We hire out paint cells to makers of small parts. We need a six-axis spray-painting robot on its own pedestal, with places for the work. Each unit gets a new user every few months, often one who has never run a robot.

1. 300 units a year. This is a mid-priced product: cost matters, but a breakdown at a customer's costs us more.
2. It carries 6 kg, gun included, centred 130 mm ahead of the tool face and 80 mm to the side. Tool face to ISO 9409-1-40-4-M6.
3. The wrist centre reaches at least 1,300 mm from the upright axis, in every direction round it.
4. Four work places, two on each of two opposite sides, so that one side is loaded while the other is painted. Each holds six parts, 140 mm wide and 200 mm tall, 10 kg together, on a surface 0.9 to 1.2 m above the floor.
5. Nothing bends or breaks if someone leans on a work place's edge with 300 N, or knocks the gun's nozzle with 100 N.
6. A half turn from side to side takes 2 s at most, fully loaded and stretched out. The three wrist axes make at least 360°/s.
7. It returns to a taught point within 1 mm.
8. Everything that stands still fits in 2.8 × 1.6 m and bolts to a concrete floor.
9. 550 kg at most, in lifts of no more than 200 kg.
10. Solvent paint: zone 1, gas group IIB, T4. Gun and work places are earthed.
11. Dried overspray is off the arm within 30 minutes, without solvent.
12. If the control fails at full speed, the three main axes end on mechanical stops.
13. It keeps its position for a year switched off.
14. Our cabinet with its 200 V servo drives stands outside the booth. Air comes at 6 bar and paint in a 6 mm hose, both from the floor. The gun uses 300 Nl/min.

---

## What the work asks of the arm

The load's centre lies 260 mm from the wrist centre along the tool axis and 80 mm to the side, so its lever is 272 mm. I estimate the upper arm at 18 kg, the elbow and forearm at 27.5 kg and the wrist at 10.7 kg. Stretched out level, the shoulder then holds 9.81 × (18 × 0.35 + 27.5 × 0.85 + 10.7 × 1.35 + 6 × 1.64) = 530 N m.

About the upright axis the stretched arm has some 84 kg m² (estimated). At 145°/s (2.53 rad/s) that is 270 J, which the end stop must take.

## Getting over the work

The links are 700 mm and 680 mm, with a 60 mm elbow offset, and the shoulder stands 100 mm ahead of the upright axis. The wrist centre reaches 100 + 700 + √(680² + 60²) = 1,483 mm.

| Choice | Taken | Alternative | Why it loses |
|---|---|---|---|
| Height | Pedestal, shoulder 1,690 mm up | Arm on the floor, shoulder 520 mm up | To spray down on the posts from 200 mm, the wrist must be 1,830 mm up. From the shoulder, that leaves 440 mm outward, plus 370 mm of gun; the tables lie 1,107 mm from it |
| Lines at J1 | Through a hollow reducer | A loop round the base | It would wind through a full turn in the overspray |
| J1 stop | A dog that rocks 22° | A fixed post | A 22 mm post and the 28 mm block on a 132 mm radius cost 11° at each end |
| Ignition | Flameproof motors at J1 to J4, purged wrist | All motors in purged castings | Each main motor is 130 mm square and 220 mm long; swivel and arm would grow round them |
| Overspray | Removable fabric jacket | Bare painted castings | Motors, screws and hoses would each need scraping |

Two cross beams lie 1,080 mm from the axis. Each carries two 340 mm tables, 1,060 mm above the floor. Six posts a table stand 158 mm apart and rise 245 mm above it.

## Six axes

| Axis | Holds | Rated / peak, N m | Drive |
|---|---|---|---|
| J1 | inertia only | 490 / 900 | 2 kW, hollow cycloidal, 126.5:1 |
| J2 | 530 | 600 / 1,000 | 2 kW, cycloidal, 121:1 |
| J3 | 165 | 215 / 400 | 750 W, cycloidal, 107.7:1 |
| J4 | 18 | 40 / 50 | 400 W, planetary and spur gears, 60:1 |
| J5 | 18 | 21 / 40 | 200 W, belt and strain wave, 62.5:1 |
| J6 | 5 | 11 / 20 | 100 W, belt, bevels and strain wave, 50:1 |

J4 and J5 hold 6 × 9.81 × 0.272 = 16 N m of load, plus about 2 N m for the tilting housing. The reducers' own bearings take the tilting loads; at J4 a 90 × 130 mm crossed roller bearing does. Every motor has a brake.

Ten-millimetre screws hold the aluminium upper arm to its reducers. At 45 kN each, a head's 106 mm² would press on the casting with 425 MPa, so a 5 mm steel ring spreads the load.

## Stopping a runaway arm

J1's block pushes an upright dog onto one of two polyurethane bumpers. 270 J in 16 mm means a peak of 34 kN: 24 kN on the block and 10 kN on the dog's pivot. The base carries bumpers and pivot, so it is ductile iron. The pedestal below sees 24 kN × 0.132 m = 3.2 kN m of twist. For tilt I allow 1.5 kN m, half as much again as J2's peak. A run onto J2's stops can bring more, so pedestal and anchors must be recalculated with its new buffers.

J2 and J3 have blocks with buffer sleeves, 6° beyond their working range. J4 has a pin, a swinging ring and two pads. J5 and J6 have no hard stops.

## Lines through a turning arm

All lines are clamped in the base and rise through a 43 mm acetal liner to a gas-tight transit on the swivel. 670 mm lie free between clamp and transit, so a half turn is 180 / 0.67 = 270° a metre; the cable is rated for 360°.

Beyond the transit, all lines but those of the J1 and J2 motors cross J2 and J3 outside the castings, in conduit loops of 880 and 710 mm. The reducers there have their motors on the axis, so nothing can pass through them. The wrist's leads lie in a fixed sleeve inside the turning forearm.

Purge air follows the wiring from base to junction box to wrist. The full 6 bar would press on the base's 190 mm mouth with 17 kN, so a pressure reducer in the connector plate lets the air in at 0.15 bar. That is enough for the 50 l/min at which the flow switch closes: some 3 m of purge hose then lose about 0.09 bar, and the outlet valve opens at 0.01. A flow switch and a pressure switch in the wrist report to the cabinet, which must give power only after 100 litres have left, and cut it if the pressure falls. Paint runs outside the electrical rooms and crosses the base in a second hose, open at both ends.

## Pieces, at 300 a year

| Pieces | Material | Process and what it asks |
|---|---|---|
| Column, deck, drum, beams, tables | S235 | Laser, roll, saw, weld; top flange skimmed after welding |
| Table posts | Stainless steel 316 | Sawn from 10 mm bar, welded into the tables; masked when these are painted |
| Base, swivel | Ductile iron | Sand cast, milled; draft, 3 mm stock on faces |
| Upper arm, elbow, forearm, wrist housings, belt cover | A356 | Sand cast; core openings at the joints |
| Side arm, junction box, lid | 6061-T6 | Milled or cut from plate |
| Table hubs, bearing cap, cable sleeve | 6061-T6 | Turned |
| Input gears, pinion | 16MnCr5 | Hobbed, case-hardened, bore ground |
| J4 ring gear, stop dog | 42CrMo4 | Hobbed; laser-cut |
| Shafts, forearm hub, tool flange, stop blocks | C45 | Turned |
| Tube liner, sleeve bush | Acetal | Turned |
| Tool bracket | Phenolic laminate | Milled |
| Jacket | Fabric | Cut flat and sewn |

Sand patterns suit this volume; dies for this many large castings would not pay back. Motors, reducers, bearings, belts, seals, plugs, switches, valves and gun are bought.

## Building, moving and servicing

1. Weld the column and the riser, join them, and add beams and tables with their earth leads.
2. Build swivel, J1 reducer, cable tube and base on the bench. Set them on two dowels and four M16 bolts.
3. Add the J1 motor, the J2 reducer, the upper arm and the J2 motor.
4. Build the forearm with its wrist apart, and hang it on the upper arm.
5. Plug the harnesses, fill with grease and set each axis to zero with a blade in its pair of notches.
6. Tie on the jacket, fit the tool, and wrap a throwaway cover round the wrist's front and the hoses.

The main connector is reached through a hand hole in the drum. A key switch and a guarded button free one brake at a time. There is no counterbalance, so the arm must be slung before J2 or J3 is freed. In case it isn't, the cabinet must free these two for only 0.1 s at a time, with a second between. In 0.1 s, 530 N m on 60 kg m² turn J2 by 2.5°, and 165 N m on 10.4 kg m² turn J3 by 4.5°. The brake's own time to grip comes on top, and the arm gathers speed meanwhile: 0.05 s more would make it 5.7° and 10°. So the pulse must be trimmed on the first robot. For transport it hangs from three eyes.

## Verdict on each need

| Need | Verdict |
|---|---|
| 1 Volume, cost | Processes suit 300 a year; not costed. Nor is it shown how long reducers, belts and moving lines last. Both must be worked out before release |
| 2 Payload, tool face | Payload met; J2 is the tightest of the main axes, at 88% of its rating. The tool face misses the standard in one size: it has the holes and recess, but is 65 mm across instead of 50 |
| 3 Reach | Met: 1,483 mm, ±180° |
| 4 Work places | Met for size: posts 158 mm apart, surface at 1,060 mm. Met for the 10 kg too, by the sum in row 5. Missed for loading while the arm paints: that isn't safe yet, as the loader stands within its reach |
| 5 Lean and knock | Lean met: 300 N × 136 mm over a 68 × 5 mm strip of the table at the hub is 144 MPa, and the work adds 43 at most (98 N × 124 mm); S235 yields at 235. Knock missed until the makers clear it: the tool bracket sees 42 MPa, but 100 N × 490 mm is 49 N m, or 67 with the 18 held already, at J5 and, with the wrist bent, at J4. That is over their peaks of 40 and 50 for every start. Strain waves of J5's size and ratio are listed for 70 to 91 N m in a rare shock; for J4's gearhead the figure is still needed |
| 6 Speed | Met by calculation: 180° at 145°/s is 1.24 s, plus 0.24 s of ramp at 900 N m. Wrist axes 435 to 522°/s |
| 7 Return within 1 mm | In doubt, and to be tested: 0.12 mm of play in J4's spur gears alone gives 0.8 mm at the nozzle with the wrist bent (0.12 × 490 / 72). That leaves 0.2 mm for all else, so these gears need less play |
| 8 Space | Met as drawn: 2,500 × 1,420 mm; eight anchors. The gates still to come have 150 mm left at each loading side; if they need more, the buyer must be asked |
| 9 Mass | Met as drawn: 489 kg, which leaves 61 kg for the gates. The arm, the heaviest lift, is about 160 kg by estimate; column and riser must be lifted separately |
| 10 Ignition, earthing | Earthing met: gun and tables by leads, and the work by its posts, which are of bare stainless steel, as paint would insulate it. Overspray must be scraped off them where the work hangs. Ignition protection to be tested, in a type test that includes the motors' heat under the jacket. The jacket must be of antistatic fabric and earthed, which the model doesn't specify yet |
| 11 Overspray | To be tested; the jacket opens along hook-and-loop seams. It leaves the front of the wrist and its hoses bare, so a pack of throwaway antistatic covers for them must come with each robot; the model doesn't include it yet. Whether these follow the wrist's turns without tearing is part of the test |
| 12 Stops | Missed at J1, J2 and J3. At J1, even with its motor cut off, the arm brings 270 J to a bumper rated for 300 J, and the motor's rotor and the reducer's centre gear add some 90 J by estimate: 360 J in all. At J2 it brings 100 J to two buffer sleeves of 6 cm³ each, which take some 36 J at the J1 bumper's 3 J/cm³. J3 has the same sleeves, and brings them 46 J: about 10.4 kg m² at 170°/s |
| 13 Position | Met: 8 Ah / 0.6 mA = 13,300 h, about 18 months |
| 14 Supplies | Met; air, paint and the cabinet's lines come up inside the pedestal, where a pressure reducer brings the purge air down to 0.15 bar. The valve block passes 400 Nl/min; at the gun's 300, the hoses lose some 0.7 of the 6 bar |

The stops of J2 are the weakest point. About 60 kg m² at 105°/s is 100 J; to brake that within 6° takes 960 N m, and gravity and the motor's rotor come on top. Even with the motor braking at its full 1,000 N m, the thin buffer sleeves may have to take a part; if the control has failed, they may have to take it all. The missing stops at J5 and J6 leave the tool hoses to the controller's limits; if those fail, the paint hose and the gun's earth lead can tear.

## To be done next

The model below has none of this yet, and all of it holds up its release.

1. Gates at both loading sides that let a loader reach the tables there but not walk on round the pedestal, and a safety-rated limit in the cabinet that keeps the arm off a side while its gate is open.
2. A J1 bumper for 360 J plus the push of a motor still driving; dog, pivot and base must be recalculated for it.
3. Buffers at J2 and J3 that stop the arm without its motors. Their size is to be worked out, and may cost working range; pedestal and anchors must be recalculated for them.
4. The makers' word that J5's reducer and J4's gearhead survive a knock of 67 N m at the joint, or larger ones.
5. A question to the buyer: will a 65 mm tool face do, if tools centre on the recess?
6. The brake pulses for J2 and J3 in the buyer's cabinet, trimmed on the first robot.
7. Hard stops at J5 and J6, or a safety-rated limit that cuts their power before the hoses tear.
8. J4 gears with less play.
9. A jacket of antistatic fabric with an earth lead, and the pack of throwaway antistatic covers.
10. A costing, and a calculation of how long reducers, belts and moving lines last.

design.py (build123d, millimetres) builds the pieces and their assembly, and ends with product, the parts list, where each made piece names the folder of its shop programs. Its other words: bodies: what moves as one, the first standing still; joins: how the copies of a body hold; joints: a tree, each at 0 in the pose drawn; flexible: thin and springy; stops: copies that meet at the end of a range; couples: gears, screws, belts and cables; followers: pushed along until they touch; cables: drawn only; order: each copy with the way it comes from, and how far; show: about six seconds of the product at work; stands: false if it is held, hung or bolted down; mounted: what a wall, door or bench holds; pushed: stays until it is moved on; in_place: wound, tied or threaded where it sits; yearly: how many are made in a year; spec: the ratings, loads, sizes and flows of such a product; drives: what moves each axis; tools: tool points with their payload; unit: two parts of one bought reducer or screw. Part 1 of 6:

FILE: design.py
"""Six-axis spray-painting robot, 6 kg, in a fabric jacket, on its pedestal."""

import math
from collections import namedtuple
from functools import cache

from build123d import *


Holes = namedtuple("Holes", "on at d z0 z1")  # plane, places, diameter or thread, mouth and end along the plane's normal
DowelSlot = namedtuple("DowelSlot", "hole toward")  # it points at the dowel or spigot that locates the piece, so that its own dowel only clocks it
Motor = namedtuple("Motor", "side pilot pilot_h pcd screw count flange stator brake encoder shaft shaft_l tap key plug")
Key = namedtuple("Key", "w length z")
Gear = namedtuple("Gear", "module teeth shift z0 z1")
Cycloid = namedtuple("Cycloid", "flange flange_t pilot back front face carrier seal pcd screw out_pcd out_screw spread sun planet")
Pulley = namedtuple("Pulley", "teeth belt bore hub screw_z flanged")
InputGear = namedtuple("InputGear", "motor gear hub neck")
Notch = namedtuple("Notch", "on angle r0 r1 z0 z1")  # a radial slot; a blade that enters the pair across a joint sets that axis to zero
Strand = namedtuple("Strand", "d at")  # a cable or hose, and its place in a bundle
Angle = namedtuple("Angle", "foot high wide holes clamps")  # a bent bracket; each clamp on its flange has the place and the heading of the bundle
Plug = namedtuple("Plug", "wide thick long code")  # code: the side on which a corner is cut off


def polar(r, angle):
    return r * math.cos(math.radians(angle)), r * math.sin(math.radians(angle))


def circle_of(pcd, count, start=0, about=(0, 0)):
    return tuple((about[0] + x, about[1] + y) for x, y in (polar(pcd / 2, start + 360 * k / count) for k in range(count)))


def grid_of(xs, ys):
    return tuple((x, y) for x in xs for y in ys)


def clear_of(holes, z0, z1, on=None):
    """The clearance holes that go with a set of threads."""
    return Holes(on or holes.on, holes.at, CLEARANCE[holes.d], z0, z1)


def radial(angle):
    """The upright plane through the axis that looks out at that angle."""
    return Plane((0, 0, 0), polar(1, angle + 90), polar(1, angle))


def hole_and_slot(pair):
    """What goes over a pair of dowels."""
    return pair._replace(at=pair.at[:1]), DowelSlot(pair._replace(at=pair.at[1:]), pair.at[0])


def slid(holes, x, y):
    return holes._replace(at=tuple((x + u, y + v) for u, v in holes.at))


# ---------------------------------------------------------------- standards
PITCH = {3: 0.5, 4: 0.7, 5: 0.8, 6: 1, 8: 1.25, 10: 1.5, 12: 1.75, 16: 2}
CLEARANCE = {3: 3.4, 4: 4.5, 5: 5.5, 6: 6.6, 8: 9, 10: 11, 16: 18}
CAP_HEAD = {3: (5.5, 2.5), 4: (7, 3), 5: (8.5, 4), 6: (10, 5), 8: (13, 6), 10: (16, 8), 16: (24, 14)}  # ISO 4762: head, key
FINE = 1  # pitch of the grease plugs, round plugs, unions, glands and switches
FIT, RUN, TIGHT, LEAD = 0.02, 0.05, 0.005, 0.5  # a side: off a spigot, off a running shaft, on a bearing seat; lead-in chamfer
EASY = 0.08  # a side: off a spigot whose seat is too large for the boring head
UNDER = 0.03  # the reamer for a pressed pin
SLOT_PLAY = 1  # a dowel slot is so much longer than wide
EDGE_BREAK = 0.3  # on the cut edges that a hand meets
STOCK, DRAFT = 3, 1.5  # on the castings
BACKLASH = 0.06
BUTTON_HEAD = (10.5, 3.3, 4)  # ISO 7380 M6: head, height, key
GASKET_T, GASKET_GAP = 1, 0.8  # nitrile sheet, squeezed by a fifth
NOTCH_W = 2
AXIS = ((0, 0),)
FLAT, ALONG, NEAR, FAR = Plane.XY, Plane.YZ, Plane.XZ, Plane((0, 0, 0), (1, 0, 0), (0, 1, 0))

# ---------------------------------------------------------------- axes
SHOULDER_X, SHOULDER_Z, UPPER_ARM, ELBOW_OFFSET, FOREARM, FLANGE_X = 100, 520, 700, 60, 680, 130
POSE = {"J1": 0, "J2": 46, "J3": -25.5, "J4": 0, "J5": 39, "J6": 0}  # from the upright upper arm and the level forearm
RANGE = {"J1": (-180, 180), "J2": (-60, 140), "J3": (-155, 80), "J4": (-170, 170), "J5": (-120, 120), "J6": (-360, 360)}
OVERTRAVEL = {"J2": 6, "J3": 6, "J4": 2.5}  # room to brake in, from the ends of the range to the hard stops
STOPS = {axis: (RANGE[axis][0] - more, RANGE[axis][1] + more) for axis, more in OVERTRAVEL.items()}
ARM_Y = -166  # the upper arm's hub faces

# ---------------------------------------------------------------- bought drives
MAIN_MOTOR = Motor(130, 110, 6, 145, 8, 4, 12, 130, 45, 45, 22, 55, 6, Key(6, 25, 26), 23)
J3_MOTOR = Motor(80, 70, 3, 90, 5, 4, 8, 85, 35, 32, 19, 35, 4, Key(6, 16, 15), 16)
J4_MOTOR = Motor(60, 50, 3, 70, 5, 0, 7, 75, 30, 28, 14, 30, 0, None, 16)
J4_GEARHEAD = Motor(60, 50, 5, 70, 5, 4, 8, 55, 0, 0, 14, 45, 0, Key(5, 25, 29), 0)
J5_MOTOR = Motor(60, 50, 3, 70, 4, 4, 6, 55, 30, 20, 11, 30, 0, None, 0)
J6_MOTOR = Motor(40, 30, 2.5, 46, 4, 2, 6, 55, 30, 20, 8, 25, 0, None, 0)
J2_REDUCER = Cycloid(183, 22, 152, 16, 36, 45, 138, 150, 169, 8, 104, 10, (-20, 0, 20), Gear(1, 15, 0.3, 89, 100), Gear(1, 45, -0.3, 35, 43))
J3_REDUCER = Cycloid(133, 15, 110, 14, 30, 39, 95, 109, 123, 5, 70, 10, (-14, 14), Gear(0.8, 15, 0.3, 67, 78), Gear(0.8, 40, -0.3, 29, 37))
J2_SEAL, J3_SEAL = ((r.carrier, r.seal, 7) for r in (J2_REDUCER, J3_REDUCER))
RING_PINS, CRANKS = 40, (90, 210, 330)
J1_RATIO, J4_RATIO, WAVE_RATIO = 32.54, 15, 50
CENTRE_GEAR = Gear(1.5, 105, 0, 245, 259)
J1_INPUT = InputGear(MAIN_MOTOR, Gear(1.5, 27, 0, 44, 61), 36, 36)
J2_INPUT = InputGear(MAIN_MOTOR, J2_REDUCER.sun, 36, 12.8)
J3_INPUT = InputGear(J3_MOTOR, J3_REDUCER.sun, 31, 10.2)
CORD, GROOVE_W, GROOVE_H = 2, 2.7, 1.6  # O-rings

# ---------------------------------------------------------------- cables and hoses
J1_BUNDLE_D = 42  # all lines, from the connector plate to the swivel
CONDUIT_D, ARM_BUNDLE_LAY = 34, -13  # from there to the elbow; slit corrugated conduit of 30 bore sheathes the loops at J2 and J3
TOOL_BUNDLE_D, TOOL_BUNDLE_LAY = 14, 5  # from there to the tool
POWER_HARNESS, SIGNAL_HARNESS, SWITCH_LEAD = Strand(16, polar(7, 90)), Strand(11, polar(9.5, 199)), Strand(4, polar(13, 148))
PURGE_HOSE, PAINT_HOSE, AIR_HOSE = Strand(8, polar(11, 260)), Strand(6, polar(12, 301)), Strand(10, polar(10, 349))
TOOL_PAINT, ATOMISING_HOSE, FAN_HOSE = (Strand(6, polar(4, angle)) for angle in (75, 173, 337))
TRIGGER_HOSE, TOOL_EARTH = Strand(4, polar(5, 241)), Strand(3, polar(5.5, 281))
SWIVEL_LEADS = [Strand(9, (-10.5, 11.5)), Strand(6, (-3, 16.5)), Strand(9, (13.5, 7)), Strand(6, (5, 16))]  # motor and encoder of J1, and of J2, in the J1 cable tube
IN_THE_TUBE = {POWER_HARNESS: (0, 3), SIGNAL_HARNESS: (-13.5, -3), SWITCH_LEAD: (-17, 5), PURGE_HOSE: (-8, -12.5), PAINT_HOSE: (2, -14.5), AIR_HOSE: (12, -7), **{s: s.at for s in SWIVEL_LEADS}}
PAINT_SLEEVE_D = 10  # the paint hose crosses the base inside a second hose, which is open to the outside at both ends
CLAMP_W, CLAMP_T, CLAMP_TAB, CLAMP_POST, PILLAR_D, PILLAR_H = 12, 2, 8, 6, 15, 40
HOSE_COIL = (-76, 122, 46), 24, 15, 3  # its start from the wrist centre, radius, pitch, turns
STAY_T = 4  # stays and bracket hold both loops clear of the stop blocks
SHOULDER_STAY = Angle(22, 156, 40, Holes(FLAT, grid_of((-14,), (-12, 2)), CLEARANCE[5], STAY_T, 0), ((-8, 150, 60),))
CONDUIT_BRACKET = Angle(28, 78, 96, Holes(FLAT, grid_of((-18,), (-38, 38)), CLEARANCE[5], STAY_T, 0), ((-28, 68, 8), (28, 73, -8)))
ELBOW_STAY, ELBOW_STAY_DROP = (92, 16, 106), 39  # length, width, and its middle from the J4 axis; it lies on the elbow lid, under the J4 motor
ELBOW_STAY_HOLES, ELBOW_STAY_CLAMP = Holes(FLAT, grid_of((0,), (68, 88)), CLEARANCE[4], STAY_T, 0), (0, 146, 0)


def clamp_posts(*clamps):
    return tuple((x + u, y + v) for x, y, heading in clamps for u, v in [polar(CONDUIT_D / 2 + CLAMP_TAB, heading - 90)])


def flange_taps(angle):
    return Holes(ALONG, clamp_posts(*angle.clamps), 5, 0, -STAY_T)


ELBOW_STAY_TAP = Holes(FLAT, clamp_posts(ELBOW_STAY_CLAMP), 5, STAY_T, 0)

# ---------------------------------------------------------------- pedestal
BEAM_ANGLE = 55
FLOOR_D, FLOOR_BORE, FLOOR_T = 820, 580, 15
ANCHORS = Holes(FLAT, circle_of(740, 8, 22.5), 22, FLOOR_T, 0)
DECK_Z = 1000
DECK_D, DECK_BORE, DECK_T, DECK_EDGE = 730, 370, 25, 6
COLUMN_D, COLUMN_WALL, RING_BORE, RING_T = 620, 5, 540, 12
COLUMN_H = DECK_Z - DECK_T - RING_T - FLOOR_T
DRUM_D, DRUM_WALL, DRUM_H, SEAM = 410, 10, 151, 0.4
SUPPLY_MOUTH, HAND_HOLE = (135, 28, 0, 90), (40, 40, 27, 124)  # middle and width in degrees, lower and upper edge
HAND_COVER, HAND_COVER_T = (40, 52, 15, 136), 2


def in_the_drum(angle, z, d):
    return Holes(radial(angle), ((0, z),), d, DRUM_D / 2, DRUM_D / 2 - DRUM_WALL - 1)


DRUM_TAPS = [in_the_drum(angle, 45, 10) for angle in range(75, 360, 90)]  # for the lifting eyes of the pedestal; screws close them
HAND_TAPS = [in_the_drum(HAND_HOLE[0] + side * 23, DRUM_H / 2, 5) for side in (1, -1)]
BUTTON_TAP, SELECTOR_TAP = in_the_drum(112, 80, 12), in_the_drum(132, 80, 12)  # in sight, below the jacket
PAINT_UNION_TAP = Holes(radial(110), ((0, 150),), 12, COLUMN_D / 2, COLUMN_D / 2 - COLUMN_WALL - 1)
EARTH_STUD_TAP = PAINT_UNION_TAP._replace(on=radial(100), d=8)  # for the booth's bonding conductor
TOP_D, TOP_BORE, TOP_T = 510, 280, 20
TOP_SEAT = Holes(FLAT, AXIS, 450, TOP_T, TOP_T - 1)  # skimmed flat after welding
BASE_Z = DECK_Z + DRUM_H + TOP_SEAT.z1
DECK_TAPS = Holes(FLAT, circle_of(580, 12, 15), 10, RING_T, 0)
DECK_HOLES = clear_of(DECK_TAPS, DECK_T, 0)
DECK_SINKS = Holes(FLAT, DECK_TAPS.at, 18, DECK_T, 14)
BLOCK_AT, BLOCK_FOOT, BLOCK_BODY = (-50, -302), (96, 44, 12), (62, 44)
BLOCK_HOLES = Holes(FLAT, grid_of((-40, 40), (0,)), CLEARANCE[6], BLOCK_FOOT[2], 0)
BLOCK_TAPS = Holes(FLAT, tuple((BLOCK_AT[0] + x, BLOCK_AT[1]) for x, _ in BLOCK_HOLES.at), 6, DECK_T, 0)
BEAM_W, BEAM_H, BEAM_WALL, BEAM_R, BEAM_Z = 120, 160, 5, 10, 880
PAD_W, PAD_H, PAD_T, PAD_X = 180, 160, 20, 292  # let into the column
PLATE_T, CROSS_PAD_T, CROSS_X, CROSS_L, CAP_T = 10, 12, 1020, 1320, 3
BEAM_X = PAD_X + PAD_T + PLATE_T
BEAM_L = CROSS_X - CROSS_PAD_T - PLATE_T - BEAM_X
PAD_TAPS = Holes(FLAT, grid_of((-76, 76), (-58, 0, 58)), 8, PAD_T, 0)
PLATE_HOLES = clear_of(PAD_TAPS, PLATE_T, 0)
CROSS_TAPS = PAD_TAPS._replace(z0=CROSS_PAD_T)
EARTH_WAY, EARTH_GROMMET, HUB_WINDOW = 16, (10, 16.4, 30), 50  # the earth leads of the work tables run inside the beams
PAD_EARTH_TAPS, TOP_EARTH_TAP = Holes(FLAT, grid_of((-44, 44), (0,)), 4, 0, 9.5), Holes(FLAT, ((0, 160),), 4, 0, 9.5)
TOP_TAPS = Holes(FLAT, circle_of(366, 4, 45), 16, TOP_T, 0)
TOP_DOWELS = Holes(FLAT, circle_of(408, 2, 122), 12 - UNDER, TOP_SEAT.z1, TOP_SEAT.z1 - 14)
BEAM_TAPS, CROSS_BEAM_TAPS = (Holes(FLAT, at, 6, BEAM_H / 2, BEAM_H / 2 - BEAM_WALL) for at in (grid_of((130, 350, 570), (-35, 35)), grid_of((-35, 35), (-150, 150))))  # screws for masking film
CAP_TAPS = Holes(FLAT, grid_of((-45, 45), (-65, 65)), 6, CAP_T, 0)
TABLE_Y, TABLE_D, TABLE_T, TABLE_Z, TABLE_FOOT, TABLE_NECK, TABLE_BORE, POST_H = 540, 340, 5, 95, (110, 12), 70, 30, 250
TABLE_HUB = [(0, 0), (TABLE_FOOT[0] / 2, 0, LEAD), (TABLE_FOOT[0] / 2, TABLE_FOOT[1], 1), (TABLE_NECK / 2, TABLE_FOOT[1], 2), (TABLE_NECK / 2, TABLE_Z, 1), (TABLE_BORE / 2 - 0.3, TABLE_Z),
             (TABLE_BORE / 2 - 0.3, TABLE_Z + TABLE_T, 1), (0, TABLE_Z + TABLE_T)]
TABLE_FOOT_HOLES = Holes(FLAT, circle_of(92, 4, 45), CLEARANCE[6], TABLE_FOOT[1], 0)
TABLE_FOOT_TAPS = [slid(BEAM_TAPS._replace(at=TABLE_FOOT_HOLES.at), 0, y) for y in (-TABLE_Y, TABLE_Y)]
TABLE_TAPS = Holes(FLAT, circle_of(50, 3), 6, TABLE_Z, TABLE_Z - 14)
TABLE_EARTH_TAP = Holes(FLAT, AXIS, 4, 0, 9.5)
CROSS_BEAM_WAYS = [Holes(FLAT, grid_of((0,), (-TABLE_Y, TABLE_Y)), HUB_WINDOW, BEAM_H / 2, BEAM_H / 2 - BEAM_WALL), Holes(ALONG, AXIS, EARTH_WAY, -BEAM_W / 2, BEAM_WALL - BEAM_W / 2)]
POST_D, POST_HOLES = 10, Holes(FLAT, circle_of(316, 6, 40), 10.3, TABLE_T, 0)  # the work hangs on the posts

# ---------------------------------------------------------------- base
FOOT_D, FOOT_T, BASE_SIDE, BASE_CORNER, BASE_WALL, BASE_TOP, BASE_FLOOR, BASE_MOUTH = 440, 16, 270, 68, 8, 170, 13, 190
FOOT_HOLES = clear_of(TOP_TAPS, 0, FOOT_T)
FOOT_SPOTS = Holes(FLAT, TOP_TAPS.at, 32, FOOT_T + 2, FOOT_T - 2)
FOOT_DOWELS = TOP_DOWELS._replace(d=12, z0=0, z1=FOOT_T)
FOOT_JACKS = Holes(FLAT, circle_of(412, 2, 160), 10, 0, FOOT_T)  # to lift the foot off its dowels
J1_SEAT = Holes(FLAT, AXIS, 150, BASE_TOP, 166)
BASE_BORE = Holes(FLAT, AXIS, 90, J1_SEAT.z1, 145)
J1_CARRIER_TAPS = Holes(FLAT, circle_of(122, 9), 10, J1_SEAT.z1, 188)
J1_CARRIER_SPOTS = Holes(FLAT, J1_CARRIER_TAPS.at, 20, 145, 148)
J1_CARRIER_HOLES = clear_of(J1_CARRIER_TAPS, J1_SEAT.z1, J1_CARRIER_SPOTS.z0)
PANEL, PANEL_T, WINDOW, PANEL_Y, PANEL_Z = (136, 100), 4, (112, 76), 141, 80
SIDE_PAD = Plane((0, PANEL_Y, PANEL_Z), (-1, 0, 0), (0, 1, 0))
PANEL_HOLES = Holes(FLAT, grid_of((-61, 0, 61), (-43.5, 43.5)), CLEARANCE[5], PANEL_T, 0)
PANEL_TAPS = Holes(SIDE_PAD, PANEL_HOLES.at, 5, 0, -18)
CONNECTOR_PLATE_D, MOUTH_TAPS = 230, Holes(FLAT, circle_of(212, 8), 5, 0, 9)  # the plate closes the base from below; the supply comes up the column
CONNECTOR_Y, CONNECTOR_CUT, CONNECTOR_BACK = -45, (82, 35), 20  # size 16B bulkhead housing
CONNECTOR_TAPS = Holes(FLAT, grid_of((-51.5, 51.5), (CONNECTOR_Y - 16, CONNECTOR_Y + 16)), 4, PANEL_T, 0)
UNION_TAPS, UNION_BACK = Holes(FLAT, ((10, 45), (59, -4)), 16, PANEL_T, 0), 20  # purge air and gun air
SLEEVE_TAP, BRAKE_LEAD_TAP, SWITCH_SOCKET_TAP = (Holes(FLAT, (at,), d, PANEL_T, 0) for at, d in (((60, 27), 16), ((-18, 12), 12), ((11, -4), 12)))
PILLAR_TAP, PILLAR_TURN = Holes(FLAT, ((-49, 11),), 5, 0, PANEL_T), 41  # the clamp at the fixed end of J1's slack turn
EARTH_TAP, BOND_TAP, LUG_T, LUG_L = Holes(FLAT, ((0, -80),), 4, 0, PANEL_T), Holes(FLAT, ((-24, -84),), 4, PANEL_T, 0), 2, 14
BOARD, BOARD_T, BOARD_X, STANDOFF_H = (50, 64), 1.6, -27, 10
BOARD_HOLES = Holes(FLAT, grid_of((-20, 20), (-27, 27)), 3.2, BOARD_T, 0)
BOARD_PLUGS = ((12, 14), (12, -14), (-16, 0))  # first pole of the plugs of the two cells and of the output
STANDOFF_HOLES = Holes(FLAT, tuple((BOARD_X + x, y) for x, y in BOARD_HOLES.at), 4.2, PANEL_T, 0)
CELL_D, CELL_L, CELL_PITCH, CELL_Z, CLIP_X = 21, 54, 24, 14, 28
CLIP_TAPS = Holes(FLAT, grid_of((CLIP_X,), (-30, 30)), 3, 0, PANEL_T)
STOP_D, STOP_H, STOP_SEAT, STOP_SPIGOT, STOP_SCREW, STOP_TAP_L, J1_STOP_R, J1_STOP_H = 28, 29, 16, (20, 8), 10, 31.5, 132, 26
BUFFER_BORE, BUFFER_D, BUFFER_H, BUFFER_Z, BUFFER_GROOVE = 25, 34, 14, 13, 26  # stretched into the groove of its block, a buffer runs 3 mm clear of the reducer


def stop_profile(high):
    return [(CLEARANCE[STOP_SCREW] / 2, -STOP_SPIGOT[1]), (STOP_SPIGOT[0] / 2 - FIT, -STOP_SPIGOT[1], LEAD), (STOP_SPIGOT[0] / 2 - FIT, 0), (STOP_D / 2, 0, LEAD), (STOP_D / 2, high, 1),
            (8.5, high), (8.5, STOP_SEAT), (CLEARANCE[STOP_SCREW] / 2, STOP_SEAT)]


# J1's block rocks an upright dog from one bumper over to the other, so that the axis has a whole turn. A bumper takes the 270 J of the
# stretched and loaded arm at full speed in 16 mm, with 34 kN; that is 24 kN on the block and 10 kN on the pivot.
DOG_T, DOG_SWING, DOG_HUB_R, DOG_BELLY, DOG_NECK, DOG_HEAD = 25, 11, 18, (16, 110), (7, 150), (11, 157)  # radius, and height over the pivot
DOG_FACE, DOG_WASHER, DOG_PLAY = Plane((116, 0, 42), (0, 0, 1), (1, 0, 0)), 3, 0.6  # washer, dog and pivot take 0.5 of the play at worst
PIVOT_D, PIVOT_L, PIVOT_THREAD, PIVOT_BOSS = 16, 50, (12, 18), 40
DOG_BORE = Holes(FLAT, AXIS, PIVOT_D, DOG_T, 0)
DOG_SPOT = Holes(DOG_FACE, AXIS, 32, 4, 0)
DOG_SEAT = Holes(DOG_FACE, AXIS, PIVOT_D, 0, DOG_WASHER + DOG_T + DOG_PLAY - PIVOT_L)
DOG_TAP = Holes(DOG_FACE, AXIS, PIVOT_THREAD[0], DOG_SEAT.z1, -42)
BUMPER_D, BUMPER_L, BUMPER_STUD, BUMPER_AT = 50, 50, (10, 20), (J1_STOP_R, 150)
BUMPER_Y = round(polar(DOG_BELLY[1], DOG_SWING)[1] + DOG_BELLY[0] + BUMPER_L, 1)
TOWER_X, TOWER_W, TOWER_TOP, BAY_X, BAY_FLOOR, DOG_SLOT = 164, 224, 178, 97, 121, 108  # the tower has a bay for the bumpers, and under it a slot for the dog
BAY, BAY_AT, BAY_CORNER = (90, 2 * BUMPER_Y), (BAY_X + 45, 0), 9
BUMPER_TAPS = [Holes(NEAR, (BUMPER_AT,), BUMPER_STUD[0], side * BUMPER_Y, side * TOWER_W / 2) for side in (1, -1)]
BASE_NOTCH = Notch(FLAT, -40, 132, 170, TOWER_TOP, TOWER_TOP - 1)
J1_INLET_TAP = Holes(ALONG, ((0, 155),), 10, -133, -123)  # new grease enters under the reducer, and drives the old out at the top of the swivel
J1_INLET_SPOT = J1_INLET_TAP._replace(d=18, z0=-137, z1=J1_INLET_TAP.z0)
J1_INLET_PORT, INLET_O_RING = Holes(FLAT, ((-61, 0),), 6, J1_SEAT.z1, J1_INLET_TAP.at[0][1]), 8
J1_INLET_WAY = J1_INLET_TAP._replace(d=J1_INLET_TAP.d - FINE, z1=J1_INLET_PORT.at[0][0] + 4)

# ---------------------------------------------------------------- swivel
SWIVEL_Z, SWIVEL_TOP, SWIVEL_PARTING, J1_FLANGE_T, J1_MOTOR_Z = 212, 290, -96, 22, 304
J1_MOTOR_AT = (-CENTRE_GEAR.module * (CENTRE_GEAR.teeth + J1_INPUT.gear.teeth) / 2, 0)
J1_CASE_SEAT = Holes(FLAT, AXIS, 182, SWIVEL_Z, 230)
J1_CASE_Z, J1_MAIN_SEAL, J1_TUBE_SEAL = 174, (J1_SEAT.d, 170, 8), (55, 80, 8)
SWIVEL_NOTCH = BASE_NOTCH._replace(r0=136, r1=160, z0=SWIVEL_Z, z1=SWIVEL_Z + 1)
J1_CASE_TAPS = Holes(FLAT, circle_of(208, 8, 22.5), 8, SWIVEL_Z, 227)
J1_BEARING_SEAT = Holes(FLAT, AXIS, 90.02, 264, 276)  # 90 H7: the bearing comes pressed onto the centre gear, and its standing ring slides in
J1_SEAL_SEAT = Holes(FLAT, AXIS, J1_TUBE_SEAL[1], 276, 285)
J1_TUBE_WAY = Holes(FLAT, AXIS, 60, 264, 298)
J1_STOP_TAP = Holes(FLAT, ((-J1_STOP_R, 0),), STOP_SCREW, SWIVEL_Z, SWIVEL_Z + STOP_TAP_L)
J1_PILOT = Holes(FLAT, (J1_MOTOR_AT,), MAIN_MOTOR.pilot, J1_MOTOR_Z, 297)
J1_GEAR_POCKET = Holes(FLAT, (J1_MOTOR_AT,), 48, J1_MOTOR_Z, 235)
J1_MOTOR_TAPS = Holes(FLAT, circle_of(MAIN_MOTOR.pcd, 4, 45, J1_MOTOR_AT), 8, J1_MOTOR_Z, 289)
J1_PLUG_TAPS = Holes(FLAT, ((68, 8),), 10, SWIVEL_TOP, 262)
TUBE_D, TUBE_BORE, TUBE_TOP, TUBE_FLANGE = J1_TUBE_SEAL[0], 47, 296, (80, 3)
TUBE_TAPS = Holes(FLAT, circle_of(68, 4, 45), 4, J1_SEAT.z1, 174)
TUBE_HOLES = clear_of(TUBE_TAPS, J1_SEAT.z1 - TUBE_FLANGE[1], J1_SEAT.z1)
CABLE_TUBE = [(TUBE_BORE / 2, TUBE_HOLES.z0, 1), (TUBE_FLANGE[0] / 2, TUBE_HOLES.z0, LEAD), (TUBE_FLANGE[0] / 2, J1_SEAT.z1), (TUBE_D / 2 - FIT, J1_SEAT.z1),
              (TUBE_D / 2 - FIT, TUBE_TOP, 1), (TUBE_BORE / 2, TUBE_TOP, 1)]
TUBE_O_RING, TUBE_GROOVE = 51.5, (TUBE_D - 2 * GROOVE_H, 180, 180 + GROOVE_W)
LINER_BORE, LINER_TOP = 43, TUBE_TOP + 6
TUBE_LINER = [(LINER_BORE / 2, TUBE_HOLES.z0), (TUBE_BORE / 2 + 0.04, TUBE_HOLES.z0, LEAD), (TUBE_BORE / 2 + 0.04, TUBE_TOP), (TUBE_D / 2, TUBE_TOP, LEAD), (TUBE_D / 2, LINER_TOP, 1),
              (LINER_BORE / 2, LINER_TOP, 3)]
STACK_D, STACK_BORE, STACK_TOP, STACK_FOOT, STACK_FOOT_T = 60, 57, 400, (108, 66), 4  # the stack stands over the cable tube and turns with the swivel
STACK_TAPS = Holes(FLAT, grid_of((0,), (-47, 47)), 5, SWIVEL_TOP, SWIVEL_TOP - 9.5)
STACK_SEAT_W, STACK_SEAT_Y = 68, (-22, 130)  # one milled track for the stack and the far lifting eye
TRANSIT_Z, TRANSIT_SPREAD, TRANSIT_GRIP = (STACK_TOP - 20, STACK_TOP), 1.2, 0.6  # the transit seals the base's room, and takes pull and twist off all lines above it
J2_FACE, J2_BARREL_D, J2_BARREL_L = Plane((SHOULDER_X, -124, SHOULDER_Z), (1, 0, 0), (0, -1, 0)), 196, 56
J2_CASE_SEAT = Holes(J2_FACE, AXIS, J2_REDUCER.pilot, 0, -J2_REDUCER.back - 2)
J2_CASE_TAPS = Holes(J2_FACE, circle_of(J2_REDUCER.pcd, 16, 11.25), J2_REDUCER.screw, 0, -15)
J2_PILOT = Holes(J2_FACE, AXIS, MAIN_MOTOR.pilot, -J2_BARREL_L, J2_CASE_SEAT.z1)
J2_MOTOR_TAPS = Holes(J2_FACE, circle_of(MAIN_MOTOR.pcd, 4, 45), 8, -J2_BARREL_L, 15 - J2_BARREL_L)
J2_STOP_R, J2_STOP_ANGLE = 112, 250
J2_STOP_TAP = Holes(J2_FACE, (polar(J2_STOP_R, J2_STOP_ANGLE),), STOP_SCREW, 0, -STOP_TAP_L)
CROWN_Z, LEG_FRONT, LEG_BACK = 622, ((110, 232), (176, SHOULDER_Z)), ((-54, 232), (24, SHOULDER_Z))
J2_PLUG_TAP = Holes(FLAT, ((SHOULDER_X + 18, SWIVEL_PARTING + 4),), 10, CROWN_Z, 600)
J2_PLUG_WAY = J2_PLUG_TAP._replace(d=9, z1=562)
# The robot is lifted by three upright slings from a spreader, with J2 at -35 and J3 at 35: the level forearm then lies between them, and so does the centre of gravity.
EYE_TAPS = [Holes(FLAT, (at,), 10, z, z - 19.5) for at, z in (((0, 74), SWIVEL_TOP), ((SHOULDER_X - 16, SWIVEL_PARTING + 4), CROWN_Z), ((-66, -90), J1_MOTOR_Z))]
EYE_SPOT = EYE_TAPS[2]._replace(d=28, z0=J1_MOTOR_Z + 6, z1=J1_MOTOR_Z)
SWIVEL_SPOTS = Holes(FLAT, J1_PLUG_TAPS.at, 18, SWIVEL_TOP + 6, SWIVEL_TOP)
LEG_T = 48
J2_STAY_R, J2_STAY_ANGLE, J2_STAY_TURN = 97, 185, 45
J2_STAY_ROOT = J2_FACE.from_local_coords(polar(J2_STAY_R, J2_STAY_ANGLE))
J2_STAY_TAPS = Holes(Plane(J2_STAY_ROOT, J2_FACE.x_dir.rotate(Axis.Y, -J2_STAY_ANGLE - J2_STAY_TURN), -J2_FACE.z_dir).offset(J2_BARREL_L), SHOULDER_STAY.holes.at, 5, 0, -9.5)
J2_NOTCH = Notch(J2_FACE, 0, 93, 100, 0, -1)

# ---------------------------------------------------------------- upper arm
ARM_ENDS, ARM_FLANK_R, ARM_IN, ARM_OUT, ARM_WALL, ARM_EDGE = (135, 106), 1400, 8, 124, 12, (14, 30)
ARM_PARTING, HUB_FLOOR, COVER_Z, COVER_T = 62, 18, 128, 2
HUBS = [Plane((x, 0, 0)) for x in (0, UPPER_ARM)]
HUB_D, WELL_D = (256, 206), (132, 100)
J3_STOP_R, J3_STOP_ANGLE = 87, 90
ARM_SEATS = [Holes(hub, AXIS, r.carrier, 0, 3) for hub, r in zip(HUBS, (J2_REDUCER, J3_REDUCER))]
PRESSURE_RING_W, PRESSURE_RING_T = 19, 5  # steel rings spread the preload of the carriers' screws over the casting
HUB_GRIP = HUB_FLOOR + PRESSURE_RING_T - ARM_SEATS[0].z1
ARM_POCKETS = [Holes(hub, AXIS, 16, 3, 10) for hub in HUBS]
ARM_PLUG_TAPS = [Holes(hub, AXIS, 10, HUB_FLOOR, 10) for hub in HUBS]
COVER_TAPS = [Holes(hub, circle_of(d + 18, 6), 5, COVER_Z, COVER_Z - 9.5) for hub, d in zip(HUBS, WELL_D)]
ARM_BRACKET_TAPS = Holes(Plane((356, 53, ARM_IN), (0, 1, 0), (0, 0, -1)), CONDUIT_BRACKET.holes.at, 5, 0, -9.5)
ARM_EARTH_TAP = Holes(FLAT, ((326, 58),), 4, ARM_IN, ARM_IN + 7.5)
ARM_NOTCHES = [Notch(hub, angle, d / 2 - 10, d / 2 + 1, 0, 1) for hub, angle, d in zip(HUBS, (-90, 180), HUB_D)]


def carrier_taps(r):
    return Holes(FLAT, tuple(polar(r.out_pcd / 2, a + 60 + s) for a in CRANKS for s in r.spread), r.out_screw, r.face, r.face - 18)


def carrier_dowel(r):
    return Holes(FLAT, (polar(r.out_pcd / 2 - 16, 30),), 4 if r.carrier < 100 else 6, r.face, r.face - 8)


def stop_places(r, first, last):
    """Two stop blocks that a third, on the same circle, meets at those angles, buffer to buffer."""
    gap = 2 * math.degrees(math.asin(BUFFER_D / 2 / r))
    return polar(r, first - gap), polar(r, last + gap)


def spigot_seats(taps):
    return taps._replace(d=STOP_SPIGOT[0], z1=taps.z0 + math.copysign(STOP_SPIGOT[1] + 0.5, taps.z1 - taps.z0))


ARM_HOLES = [clear_of(carrier_taps(r), 3, ARM_IN + ARM_WALL, hub) for hub, r in zip(HUBS, (J2_REDUCER, J3_REDUCER))]
ARM_SPOTS = [Holes(hub, AXIS, PRESSURE_RING_W + 1, ARM_IN + ARM_WALL + 1, HUB_FLOOR) for hub in HUBS]
ARM_DOWEL_SLOTS = [DowelSlot(carrier_dowel(r)._replace(on=hub, z0=3, z1=12), AXIS[0]) for hub, r in zip(HUBS, (J2_REDUCER, J3_REDUCER))]
ARM_STOP_TAPS = [Holes(HUBS[0], stop_places(J2_STOP_R, *(J2_STOP_ANGLE - 90 + q for q in STOPS["J2"])), STOP_SCREW, 0, STOP_TAP_L),
                 Holes(HUBS[1], stop_places(J3_STOP_R, *(J3_STOP_ANGLE - 90 - q for q in STOPS["J3"][::-1])), STOP_SCREW, 0, STOP_TAP_L)]

# ---------------------------------------------------------------- elbow and forearm, about the J4 axis
J3_FACE, J3_BARREL_L = Plane((0, -130, -ELBOW_OFFSET), (1, 0, 0), (0, -1, 0)), 40
J3_CASE_SEAT = Holes(J3_FACE, AXIS, J3_REDUCER.pilot, 0, -J3_REDUCER.back - 2)
J3_CASE_TAPS = Holes(J3_FACE, circle_of(J3_REDUCER.pcd, 16, 11.25), J3_REDUCER.screw, 0, -12)
J3_PILOT = Holes(J3_FACE, AXIS, J3_MOTOR.pilot, -J3_BARREL_L, J3_CASE_SEAT.z1)
J3_MOTOR_TAPS = Holes(J3_FACE, circle_of(J3_MOTOR.pcd, 4, 45), 5, -J3_BARREL_L, 14 - J3_BARREL_L)
J3_OUTLET_TAP = Holes(J3_FACE, ((0, -48),), 10, -J3_BARREL_L, J3_CASE_SEAT.z1)
J3_STOP_TAP = Holes(J3_FACE, (polar(J3_STOP_R, J3_STOP_ANGLE),), STOP_SCREW, 0, -STOP_TAP_L)
J3_NOTCH = Notch(J3_FACE, 270, 68, 77, 0, -1)
DRUM_X, DRUM_END, LID_T, LID_D, LOBE_D, ROOM_D, LOBE_ROOM_D = 58, 200, 12, 176, 92, 152, 64
LID_GASKET_T = 0.5
LID_END = DRUM_X - LID_GASKET_T
LID_X = LID_END - LID_T
RING_GEAR, PINION = Gear(1.5, 96, 0, 76, 92), Gear(1.5, 24, 0, 29, 47)
J4_MOTOR_AT = (RING_GEAR.module * (RING_GEAR.teeth + PINION.teeth) / 2, 0)
LOBE = ALONG.shift_origin((0, J4_MOTOR_AT[0], 0))
J4_BEARING_BORE, J4_BEARING_D, J4_BEARING_W = 90, 130, 16
J4_BEARING_SEAT = Holes(ALONG, AXIS, J4_BEARING_D + 0.06, DRUM_END, 181)  # the ring slides in, and the cap clamps it
J4_CAP_TAPS = Holes(ALONG, circle_of(148, 8, 22.5), 6, DRUM_END, 186)
J4_CAP_D, J4_CAP_END, J4_SEAL, SLEEVE_SEAL = 166, 216, (100, 120, 12), (38, 62, 7)
J4_CAP_HOLES = clear_of(J4_CAP_TAPS, J4_CAP_END, DRUM_END, FLAT)
J4_CAP_SINKS = Holes(FLAT, J4_CAP_TAPS.at, 11, J4_CAP_END, 208)
LID_TAPS = Holes(ALONG, (*(polar(82, a) for a in (50, 100, 150, 210, 260, 310)), (129, 0)), 5, DRUM_X, 72)
LID_HOLES = clear_of(LID_TAPS, LID_X, LID_END, FLAT)
LID_DOWELS = Holes(ALONG, (polar(82, 75), polar(82, 235)), 4 - UNDER, DRUM_X, 66)
LID_DOWEL_HOLES = LID_DOWELS._replace(on=FLAT, d=4, z0=LID_X, z1=LID_END)
LID_DOWEL_HOLE, LID_DOWEL_SLOT = hole_and_slot(LID_DOWEL_HOLES)
PINION_HUB = (28, 13)
PINION_TAP = Holes(NEAR, ((0, 21),), 5, PINION_HUB[0] / 2, 5)
J4_PILOT = Holes(FLAT, (J4_MOTOR_AT,), J4_GEARHEAD.pilot, LID_X, LID_END)
J4_MOTOR_TAPS = Holes(FLAT, circle_of(J4_GEARHEAD.pcd, 4, 45, J4_MOTOR_AT), 5, LID_X, LID_X + 9.3)
SLEEVE_SEAT = Holes(FLAT, AXIS, 36, LID_X, LID_END)
LID_STAY_TAPS = Holes(Plane((0, -ELBOW_STAY_DROP, LID_X), (0, 1, 0), (0, 0, -1)), ELBOW_STAY_HOLES.at, 4, 0, -7.5)
J4_PLUG_TAP = Holes(FLAT, ((-58, 20),), 10, LID_X, LID_END)
J4_DRAIN_TAP = Holes(FLAT, ((88, 0),), 10, -87.5, -75)  # under the gear room
J4_DRAIN_SPOT = Holes(FLAT, J4_DRAIN_TAP.at, 18, -91, J4_DRAIN_TAP.z0)
ELBOW_CLAMP_TAP = Holes(FAR, ((188, 0),), 5, 83, 73.5)
ELBOW_CLAMP_SPOT = Holes(FAR, ELBOW_CLAMP_TAP.at, 12, 86, ELBOW_CLAMP_TAP.z0)
JUNCTION, JUNCTION_AT, JUNCTION_WALL, JUNCTION_FLOOR, JUNCTION_COVER_T = (94, 90, 76), (0, 26), 6, 10, 4  # it stands over the mouth of the cable sleeve
JUNCTION_X, JUNCTION_TOP, JUNCTION_ROOM = LID_X - JUNCTION[2], JUNCTION_AT[1] + JUNCTION[1] / 2, tuple(side - 2 * JUNCTION_WALL for side in JUNCTION[:2])
JUNCTION_COVER_X, JUNCTION_CORNER, ENTRY_CORNER = JUNCTION_X - GASKET_GAP - JUNCTION_COVER_T, 12, 4
JUNCTION_O_RING, JUNCTION_LIP, JUNCTION_WAY = 40, 7, Holes(FLAT, AXIS, 24, LID_X - JUNCTION_FLOOR, LID_X)
JUNCTION_TAPS, SOCKET_TAPS = (Holes(FLAT, at, 4, LID_X, LID_X + 7.5) for at in (grid_of((-31, 31), (0,)), ((22, 58), (22, 36))))
JUNCTION_COVER_TAPS = slid(Holes(FLAT, grid_of((-41.5, 41.5), (-39.5, 39.5)), 4, JUNCTION_X, JUNCTION_X + 9), *JUNCTION_AT)
ENTRY, ENTRY_WINDOW, ENTRY_HOLES = (64, 34, 14), (42, 24), Holes(FLAT, grid_of((-26.5, 26.5), (0,)), CLEARANCE[4], 14, 0)  # split frames: every plug passes the window on its cable
BOX_SIDE = Plane((JUNCTION[0] / 2, 0, 0), (0, 0, 1), (1, 0, 0))
HARNESS_ENTRY, LEAD_ENTRY = BOX_SIDE.shift_origin((JUNCTION[0] / 2, 47.5, (JUNCTION_X + JUNCTION_WAY.z0) / 2)), Plane((-6, 45, JUNCTION_COVER_X), (1, 0, 0), (0, 0, -1))
ENTRY_TAPS = [Holes(on, ENTRY_HOLES.at, 4, 0, -wall - 1) for on, wall in ((HARNESS_ENTRY, JUNCTION_WALL), (LEAD_ENTRY, JUNCTION_COVER_T))]
HARNESS_ENDS = [POWER_HARNESS._replace(at=(4, 0)), SIGNAL_HARNESS._replace(at=(-14.5, 0)), SWITCH_LEAD._replace(at=(17, 8))]
ELBOW_LEADS = [Strand(7, (-14, 5)), Strand(5, (2, 6)), Strand(7, (12, -5)), Strand(5, (12, 6)), Strand(5, (-8, -6))]  # motor and encoder of J3, and of J4; gun valves
PURGE_TAP = Holes(FLAT, ((2, 6),), 14, JUNCTION_COVER_X, JUNCTION_COVER_X + JUNCTION_COVER_T)
SOCKET_BLOCK, SOCKET_AT, SOCKET_FOOT, SOCKET_DEPTH, PLUG_BARB = (42, 33, 56), (-10, HARNESS_ENTRY.origin.Y), 4, 6, 0.4
# No plug fits another's socket.
HARNESS_PLUGS = {"Power harness plug": Plug(22, 30, 24, 1), "Signal harness plug": Plug(11, 26, 20, 1)}
WRIST_PLUGS = {"J5 power plug": Plug(9, 10, 12, 1), "J5 encoder plug": Plug(13, 6, 12, 1), "J6 power plug": Plug(9, 10, 12, -1), "J6 encoder plug": Plug(13, 6, 12, -1)}
WRIST_SOCKETS = ((-3, 10), (-17, 10), (-3, -4), (-17, -4))
JUNCTION_ROOF = Plane((0, JUNCTION_TOP, LID_X - 34), (1, 0, 0), (0, 1, 0))
VALVE_BLOCK, VALVE_TAPS = (70, 48, 26), Holes(JUNCTION_ROOF, grid_of((-22, 22), (0,)), 4, 0, -JUNCTION_WALL)
VALVE_OUTLETS, VALVE_INLET, VALVE_LEAD, VALVE_GRIP, PORT_L = (14, 0, -14), 25, -24, 14, 10
BOX_EARTH_TAP, FLOOR_EARTH_TAP = Holes(ALONG, ((48, 20),), 4, -JUNCTION[0] / 2, -JUNCTION_ROOM[0] / 2), Holes(FLAT, ((34, 10),), 4, JUNCTION_WAY.z0, LID_X)
# A pin in the ring gear meets the finger of a ring on the cable sleeve, which bears on a post in the lid through one of two pads.
# A pad takes the 16 J of the bent and loaded wrist at full speed in 20 degrees, with 90 N m; that is 1.5 kN on the pin and 2.4 kN on the post.
J4_STOP_PIN, J4_POST, J4_FINGER = 8, 12, (66, 8)
J4_STOP_R = (J4_STOP_PIN + J4_FINGER[1]) / 2 / math.sin(math.radians(180 - STOPS["J4"][1]))
STOP_RING_T, STOP_RING_PLAY, STOP_RING_HUB, STOP_RING_R, STOP_RING_SPAN = 12, 0.2, 26, 55, 80
J4_PAD_R, J4_PAD, J4_PAD_SPAN, PAD_POCKET, PAD_POCKET_CORNER = 38, (14, 10), (8.5, 69), (22, 10.3), 3.5  # the pads stand pressed against the post
STOP_RING_BORE = Holes(FLAT, AXIS, SLEEVE_SEAL[0] + 0.3, 0, STOP_RING_T)
SLEEVE_GROOVE = (36, LID_END + STOP_RING_T + 2 * STOP_RING_PLAY, 1.85)  # DIN 471, shaft 38
LID_STOP = Holes(FLAT, ((0, -J4_PAD_R),), J4_POST - UNDER, LID_X, LID_END)
GEAR_STOP = Holes(FLAT, ((0, J4_STOP_R),), J4_STOP_PIN - UNDER, RING_GEAR.z0, RING_GEAR.z1)
HUB_X, HUB_WEB, HUB_END, HUB_SHOULDER = 88, 208, 222, J4_BEARING_SEAT.z1 + J4_BEARING_W
GEAR_TAPS = Holes(FLAT, circle_of(80, 8, 22.5), 5, HUB_X, 98)
GEAR_HOLES = clear_of(GEAR_TAPS, RING_GEAR.z0, HUB_X)
GEAR_DOWEL, HUB_DOWEL = Holes(FLAT, ((40, 0),), 4 - UNDER, HUB_X, HUB_X + 8), Holes(FLAT, (polar(40, 22.5),), 4 - UNDER, HUB_END, HUB_END - 8)
GEAR_DOWEL_SLOT = DowelSlot(GEAR_HOLES._replace(at=GEAR_DOWEL.at, d=4), AXIS[0])
FOREARM_TAPS = Holes(FLAT, circle_of(57, 8), 6, HUB_END, 238)
HUB_HOLES = clear_of(FOREARM_TAPS, HUB_END, HUB_WEB)
SEAL_CONE = (2, 5.5)  # DIN 3760: the lip climbs onto its land at 20 degrees
FOREARM_HUB = [(35, HUB_X, LEAD), (J4_BEARING_BORE / 2, HUB_X, 1), (J4_BEARING_BORE / 2, HUB_SHOULDER), (J4_SEAL[0] / 2 - SEAL_CONE[0], HUB_SHOULDER), (J4_SEAL[0] / 2 - RUN, HUB_SHOULDER + SEAL_CONE[1]),
               (J4_SEAL[0] / 2 - RUN, HUB_END, 1), (21, HUB_END, LEAD), (21, HUB_WEB), (35, HUB_WEB)]
SPACER_END = J4_BEARING_SEAT.z1 + 0.03  # faced to suit its hub, so that the ring gear nips the bearing
HUB_SPACER = [(45.2, RING_GEAR.z1, LEAD), (49.5, RING_GEAR.z1, LEAD), (49.5, SPACER_END, LEAD), (45.2, SPACER_END, LEAD)]
J4_CAP = [(57, HUB_SHOULDER), (J4_BEARING_SEAT.d / 2 - EASY, HUB_SHOULDER, LEAD), (J4_BEARING_SEAT.d / 2 - EASY, DRUM_END + GASKET_GAP), (J4_CAP_D / 2, DRUM_END + GASKET_GAP),
          (J4_CAP_D / 2, J4_CAP_END, 2), (J4_SEAL[1] / 2, J4_CAP_END, 1), (J4_SEAL[1] / 2, J4_CAP_END - J4_SEAL[2]), (57, J4_CAP_END - J4_SEAL[2])]
WRIST_BACK = -290  # from the wrist centre
TUBE_END, TUBE_FLANGE_T, FOREARM_D, FOREARM_WALL, FOREARM_FLANGE_D = FOREARM + WRIST_BACK, 12, 112, 7, 150
CABLE_SLEEVE = [(16, LID_X, LEAD), (SLEEVE_SEAT.d / 2 + 0.03, LID_X, LEAD), (SLEEVE_SEAT.d / 2 + 0.03, LID_END), (19, LID_END), (19, TUBE_END + 24, 1), (16, TUBE_END + 24, LEAD)]
CAP_NOTCH, FOREARM_NOTCH = Notch(FLAT, 90, 64, 84, J4_CAP_END, J4_CAP_END - 1), Notch(FLAT, 90, 53, 57, HUB_END - 3, HUB_END - 2)

# ---------------------------------------------------------------- wrist, about its centre
BALL_R, NOSE_R, NOSE_X, TILT_FLAT, WRIST_FLAT, WRIST_WALL, WRIST_GAP = 64, 50, 90, 44, 46, 6, 3.5
WRIST_R, CONE_X, SEAM_R, SEAM_X = 83, -150, 76, -46
WRIST_SEAT = Holes(ALONG, AXIS, 108, WRIST_BACK, WRIST_BACK + 4)
BUSH_SEAT = Holes(ALONG, AXIS, 48, WRIST_SEAT.z1, WRIST_BACK + 22)
WRIST_TAPS = Holes(ALONG, circle_of(132, 8, 22.5), 6, WRIST_BACK, WRIST_BACK + 15)
FOREARM_HOLES = clear_of(WRIST_TAPS, TUBE_END, TUBE_END - TUBE_FLANGE_T, FLAT)
WRIST_DOWEL = Holes(ALONG, ((66, 0),), 4 - UNDER, WRIST_BACK, WRIST_BACK + 8)
FOREARM_DOWELS = [HUB_DOWEL._replace(d=4, z1=FOREARM_TAPS.z1), FOREARM_HOLES._replace(at=WRIST_DOWEL.at, d=4)]
FOREARM_NECK = FOREARM_D + 8
FOREARM_SEAT = Holes(FLAT, AXIS, J4_SEAL[0], HUB_END - 3, HUB_END)

SLEEVE_BUSH = [(19.2, -3, 1), (35, -3, LEAD), (35, 0), (BUSH_SEAT.d / 2 - RUN, 0), (BUSH_SEAT.d / 2 - RUN, 16, 1), (19.2, 16, LEAD)]
BUSH_TAPS = Holes(ALONG, circle_of(60, 3, 90), 3, WRIST_SEAT.z1, WRIST_SEAT.z1 + 7)
BUSH_HOLES = clear_of(BUSH_TAPS, -3, 0, FLAT)
BELT_PITCH, J5_TEETH, J6_TEETH, J5_BELT_L, J6_BELT_L = 3, (32, 40), (30, 30), 393, 525  # HTD 3M: motor pulley, driven pulley
J5_MOTOR_X, J6_MOTOR_X = (-(length - BELT_PITCH * sum(teeth) / 2) / 2 for length, teeth in ((J5_BELT_L, J5_TEETH), (J6_BELT_L, J6_TEETH)))
J5_BELT, J6_BELT = (61, 70), (74, 80)
J5_PULLEYS = [Pulley(J5_TEETH[0], J5_BELT, J5_MOTOR.shaft, 22, 57.75, True), Pulley(J5_TEETH[1], J5_BELT, 25, 35, 57, False)]  # the belts slide onto the driven pulleys from the side
J6_PULLEYS = [Pulley(J6_TEETH[0], J6_BELT, J6_MOTOR.shaft, 18, 68, True), Pulley(J6_TEETH[1], J6_BELT, 10, 0, sum(J6_BELT) / 2, False)]
PULLEY_RIM, BELT_TRAVEL = 1.5, 5
SIDE_FLOOR, SIDE_RIM, SIDE_BACK, SIDE_HALF, SIDE_RIM_W, COVER_TOP, COVER_WALL, MOTOR_PLATE_T = 52, 66, -266, 42, 9, 87, 4, 4
SIDE_TAPS = Holes(FAR, (*grid_of((-88,), (-11, 11)), *grid_of((-249,), (-18, 18))), 6, WRIST_FLAT, 33)
SIDE_HOLES = clear_of(SIDE_TAPS, SIDE_FLOOR, WRIST_FLAT, FLAT)
SIDE_DOWELS = Holes(FAR, ((-76, 0), (-249, 0)), 6 - UNDER, WRIST_FLAT, 36)
SIDE_DOWEL_HOLE, SIDE_DOWEL_SLOT = hole_and_slot(SIDE_DOWELS._replace(on=FLAT, d=6, z0=SIDE_FLOOR, z1=WRIST_FLAT))
SIDE_COVER_TAPS = Holes(FLAT, grid_of((-235, -155, -75, 0), (-37.5, 37.5)), 4, SIDE_RIM, 56)
SIDE_COVER_HOLES = clear_of(SIDE_COVER_TAPS, SIDE_RIM, 75)
SIDE_SEAL, SIDE_SEAL_X = (190, 75, 25), -165  # its cord runs round the motors' way in
VALVE_TAP, SWITCH_TAP = (Holes(FAR, ((x, 54),), 12, WRIST_FLAT, SIDE_TAPS.z1) for x in (-135, -170))  # where the purge air leaves, and is watched
SWITCH_TAIL, SWITCH_PLUG_L, SWITCH_THREAD_L, FLOW_SWITCH_H = 26, 18, 6, 14
SWITCH_PLUGS = {"Flow switch plug": 8, "Pressure switch plug": 5}  # their threads
WRIST_CLAMP_TAP = Holes(FAR, ((-125, -48.5),), 5, WRIST_FLAT, WRIST_FLAT - 9.5)
SIDE_COVER_SINKS = Holes(FLAT, SIDE_COVER_TAPS.at, 10, COVER_TOP, 74)
COVER_BOSS_D = 20  # inside the belt cover, between each counterbore and the purged room
COVER_GATE = (-115, SIDE_HALF - 0.4)
MOTOR_WINDOWS, WINDOW_R = [(J5_MOTOR_X, 66, 62), (J6_MOTOR_X, 46, 42)], 4.5
J5_PLATE, J5_SLOTS, J6_PLATE, J6_SLOTS = (92, 64), grid_of((-38.5, 38.5), (-24, 24)), (44, 64), grid_of((0,), (-26, 26))
PLATE_TAPS = Holes(FLAT, (*((J5_MOTOR_X + x, y) for x, y in J5_SLOTS), *((J6_MOTOR_X + x, y) for x, y in J6_SLOTS)), 4, SIDE_FLOOR, WRIST_FLAT)
J5_SEAT = Holes(FAR, AXIS, 80, TILT_FLAT, 24)
J5_OUTPUT_TAPS = Holes(FAR, circle_of(72, 8, 22.5), 3, J5_SEAT.z1, 16)
J5_FLANGE_Y, J5_SEAL = 33, (60, 80, 7)
J5_CASE_TAPS = Holes(FLAT, circle_of(52, 12), 3, WRIST_FLAT, 39)
J5_CASE_HOLES = clear_of(J5_CASE_TAPS, SIDE_FLOOR, WRIST_FLAT)
J5_PILOT = Holes(FLAT, AXIS, 38, SIDE_FLOOR, WRIST_FLAT)
SIDE_NOTCH, TILT_NOTCH = Notch(FLAT, 25, 34, 43, WRIST_FLAT, WRIST_FLAT + 1), Notch(FAR, 25, 44, 56, TILT_FLAT, TILT_FLAT - 1)
BEVEL_MODULE, BEVEL_TEETH, BEVEL_FACE, BEVEL_BACK, BEVEL_SCREW_Z, SHAFT_END = 1.25, 20, 5, 23, 19, 8
BEVEL_TAP = Holes(ALONG, ((0, BEVEL_SCREW_Z),), 4, 9.5, 3)
GENERATOR_SEAT = 19.02  # 19 H7, in the hollow shaft of the J5 reducer
CROSS_BEARINGS, J6_BEARINGS, SHAFT_FLAT = (24, 66), (26, 55.9), 0.5  # 0.1 of end play under the retainer
CROSS_SEAL, CROSS_SEAL_Y, SHIM_D = (12, 16, 3), 30.5, 13  # shims behind mitre gear and pulley set the mesh, and hold the bearings on their shoulders
CROSS_SHAFT = [(0, 10), (SHAFT_END / 2 - 0.01, 10, LEAD), (SHAFT_END / 2 - 0.01, BEVEL_BACK + 0.3), (5 + TIGHT, BEVEL_BACK + 0.3, 0.3), (5 + TIGHT, 29), (5.6, 29), (6, 30), (6, 66), (5 + TIGHT, 66),
               (5 + TIGHT, 81.5, LEAD), (0, 81.5)]
CROSS_FLATS = [(SHAFT_END / 2, BEVEL_SCREW_Z), (5, sum(J6_BELT) / 2)]
J6_SHAFT = [(0, 10), (SHAFT_END / 2 - 0.01, 10, LEAD), (SHAFT_END / 2 - 0.01, BEVEL_BACK), (6 + TIGHT, BEVEL_BACK, LEAD), (6 + TIGHT, 36), (8, 36), (8, J6_BEARINGS[1]), (6 + TIGHT, J6_BEARINGS[1]),
            (6 + TIGHT, 78, LEAD), (SHAFT_END / 2 - 0.01, 78), (SHAFT_END / 2 - 0.01, 104, LEAD), (0, 104)]
CIRCLIP_GROOVE = (7.6, 101, 102)  # DIN 471, shaft 8
J6_KEY = Key(2, 14, 90)
J6_SEAT = Holes(ALONG, AXIS, 48, NOSE_X, 66)
J6_BEARING_SEAT = Holes(ALONG, AXIS, 31.98, J6_SEAT.z1, J6_BEARINGS[0])  # 32 N7
BEVEL_WAY = Holes(ALONG, AXIS, 28, J6_SEAT.z1, 14)
RETAINER_TAPS = Holes(ALONG, circle_of(40, 3, 60), 3, J6_SEAT.z1, 58)
RETAINER_D, RETAINER_BORE, RETAINER_T = 47.5, 27, 3
J6_CASE_TAPS = Holes(ALONG, circle_of(71, 6), 4, NOSE_X, 80.5)
J6_FLANGE_X, J6_FACE_X, NOSE_END, J6_SEAL = 98, 118, 127, (65, 80, 8)
NOSE_TAPS = Holes(ALONG, circle_of(90, 4, 45), 4, NOSE_X, 80.5)
NOSE_HOLES = clear_of(NOSE_TAPS, NOSE_END, NOSE_X, FLAT)
NOSE_SINKS = Holes(FLAT, NOSE_TAPS.at, 8, NOSE_END, 122)
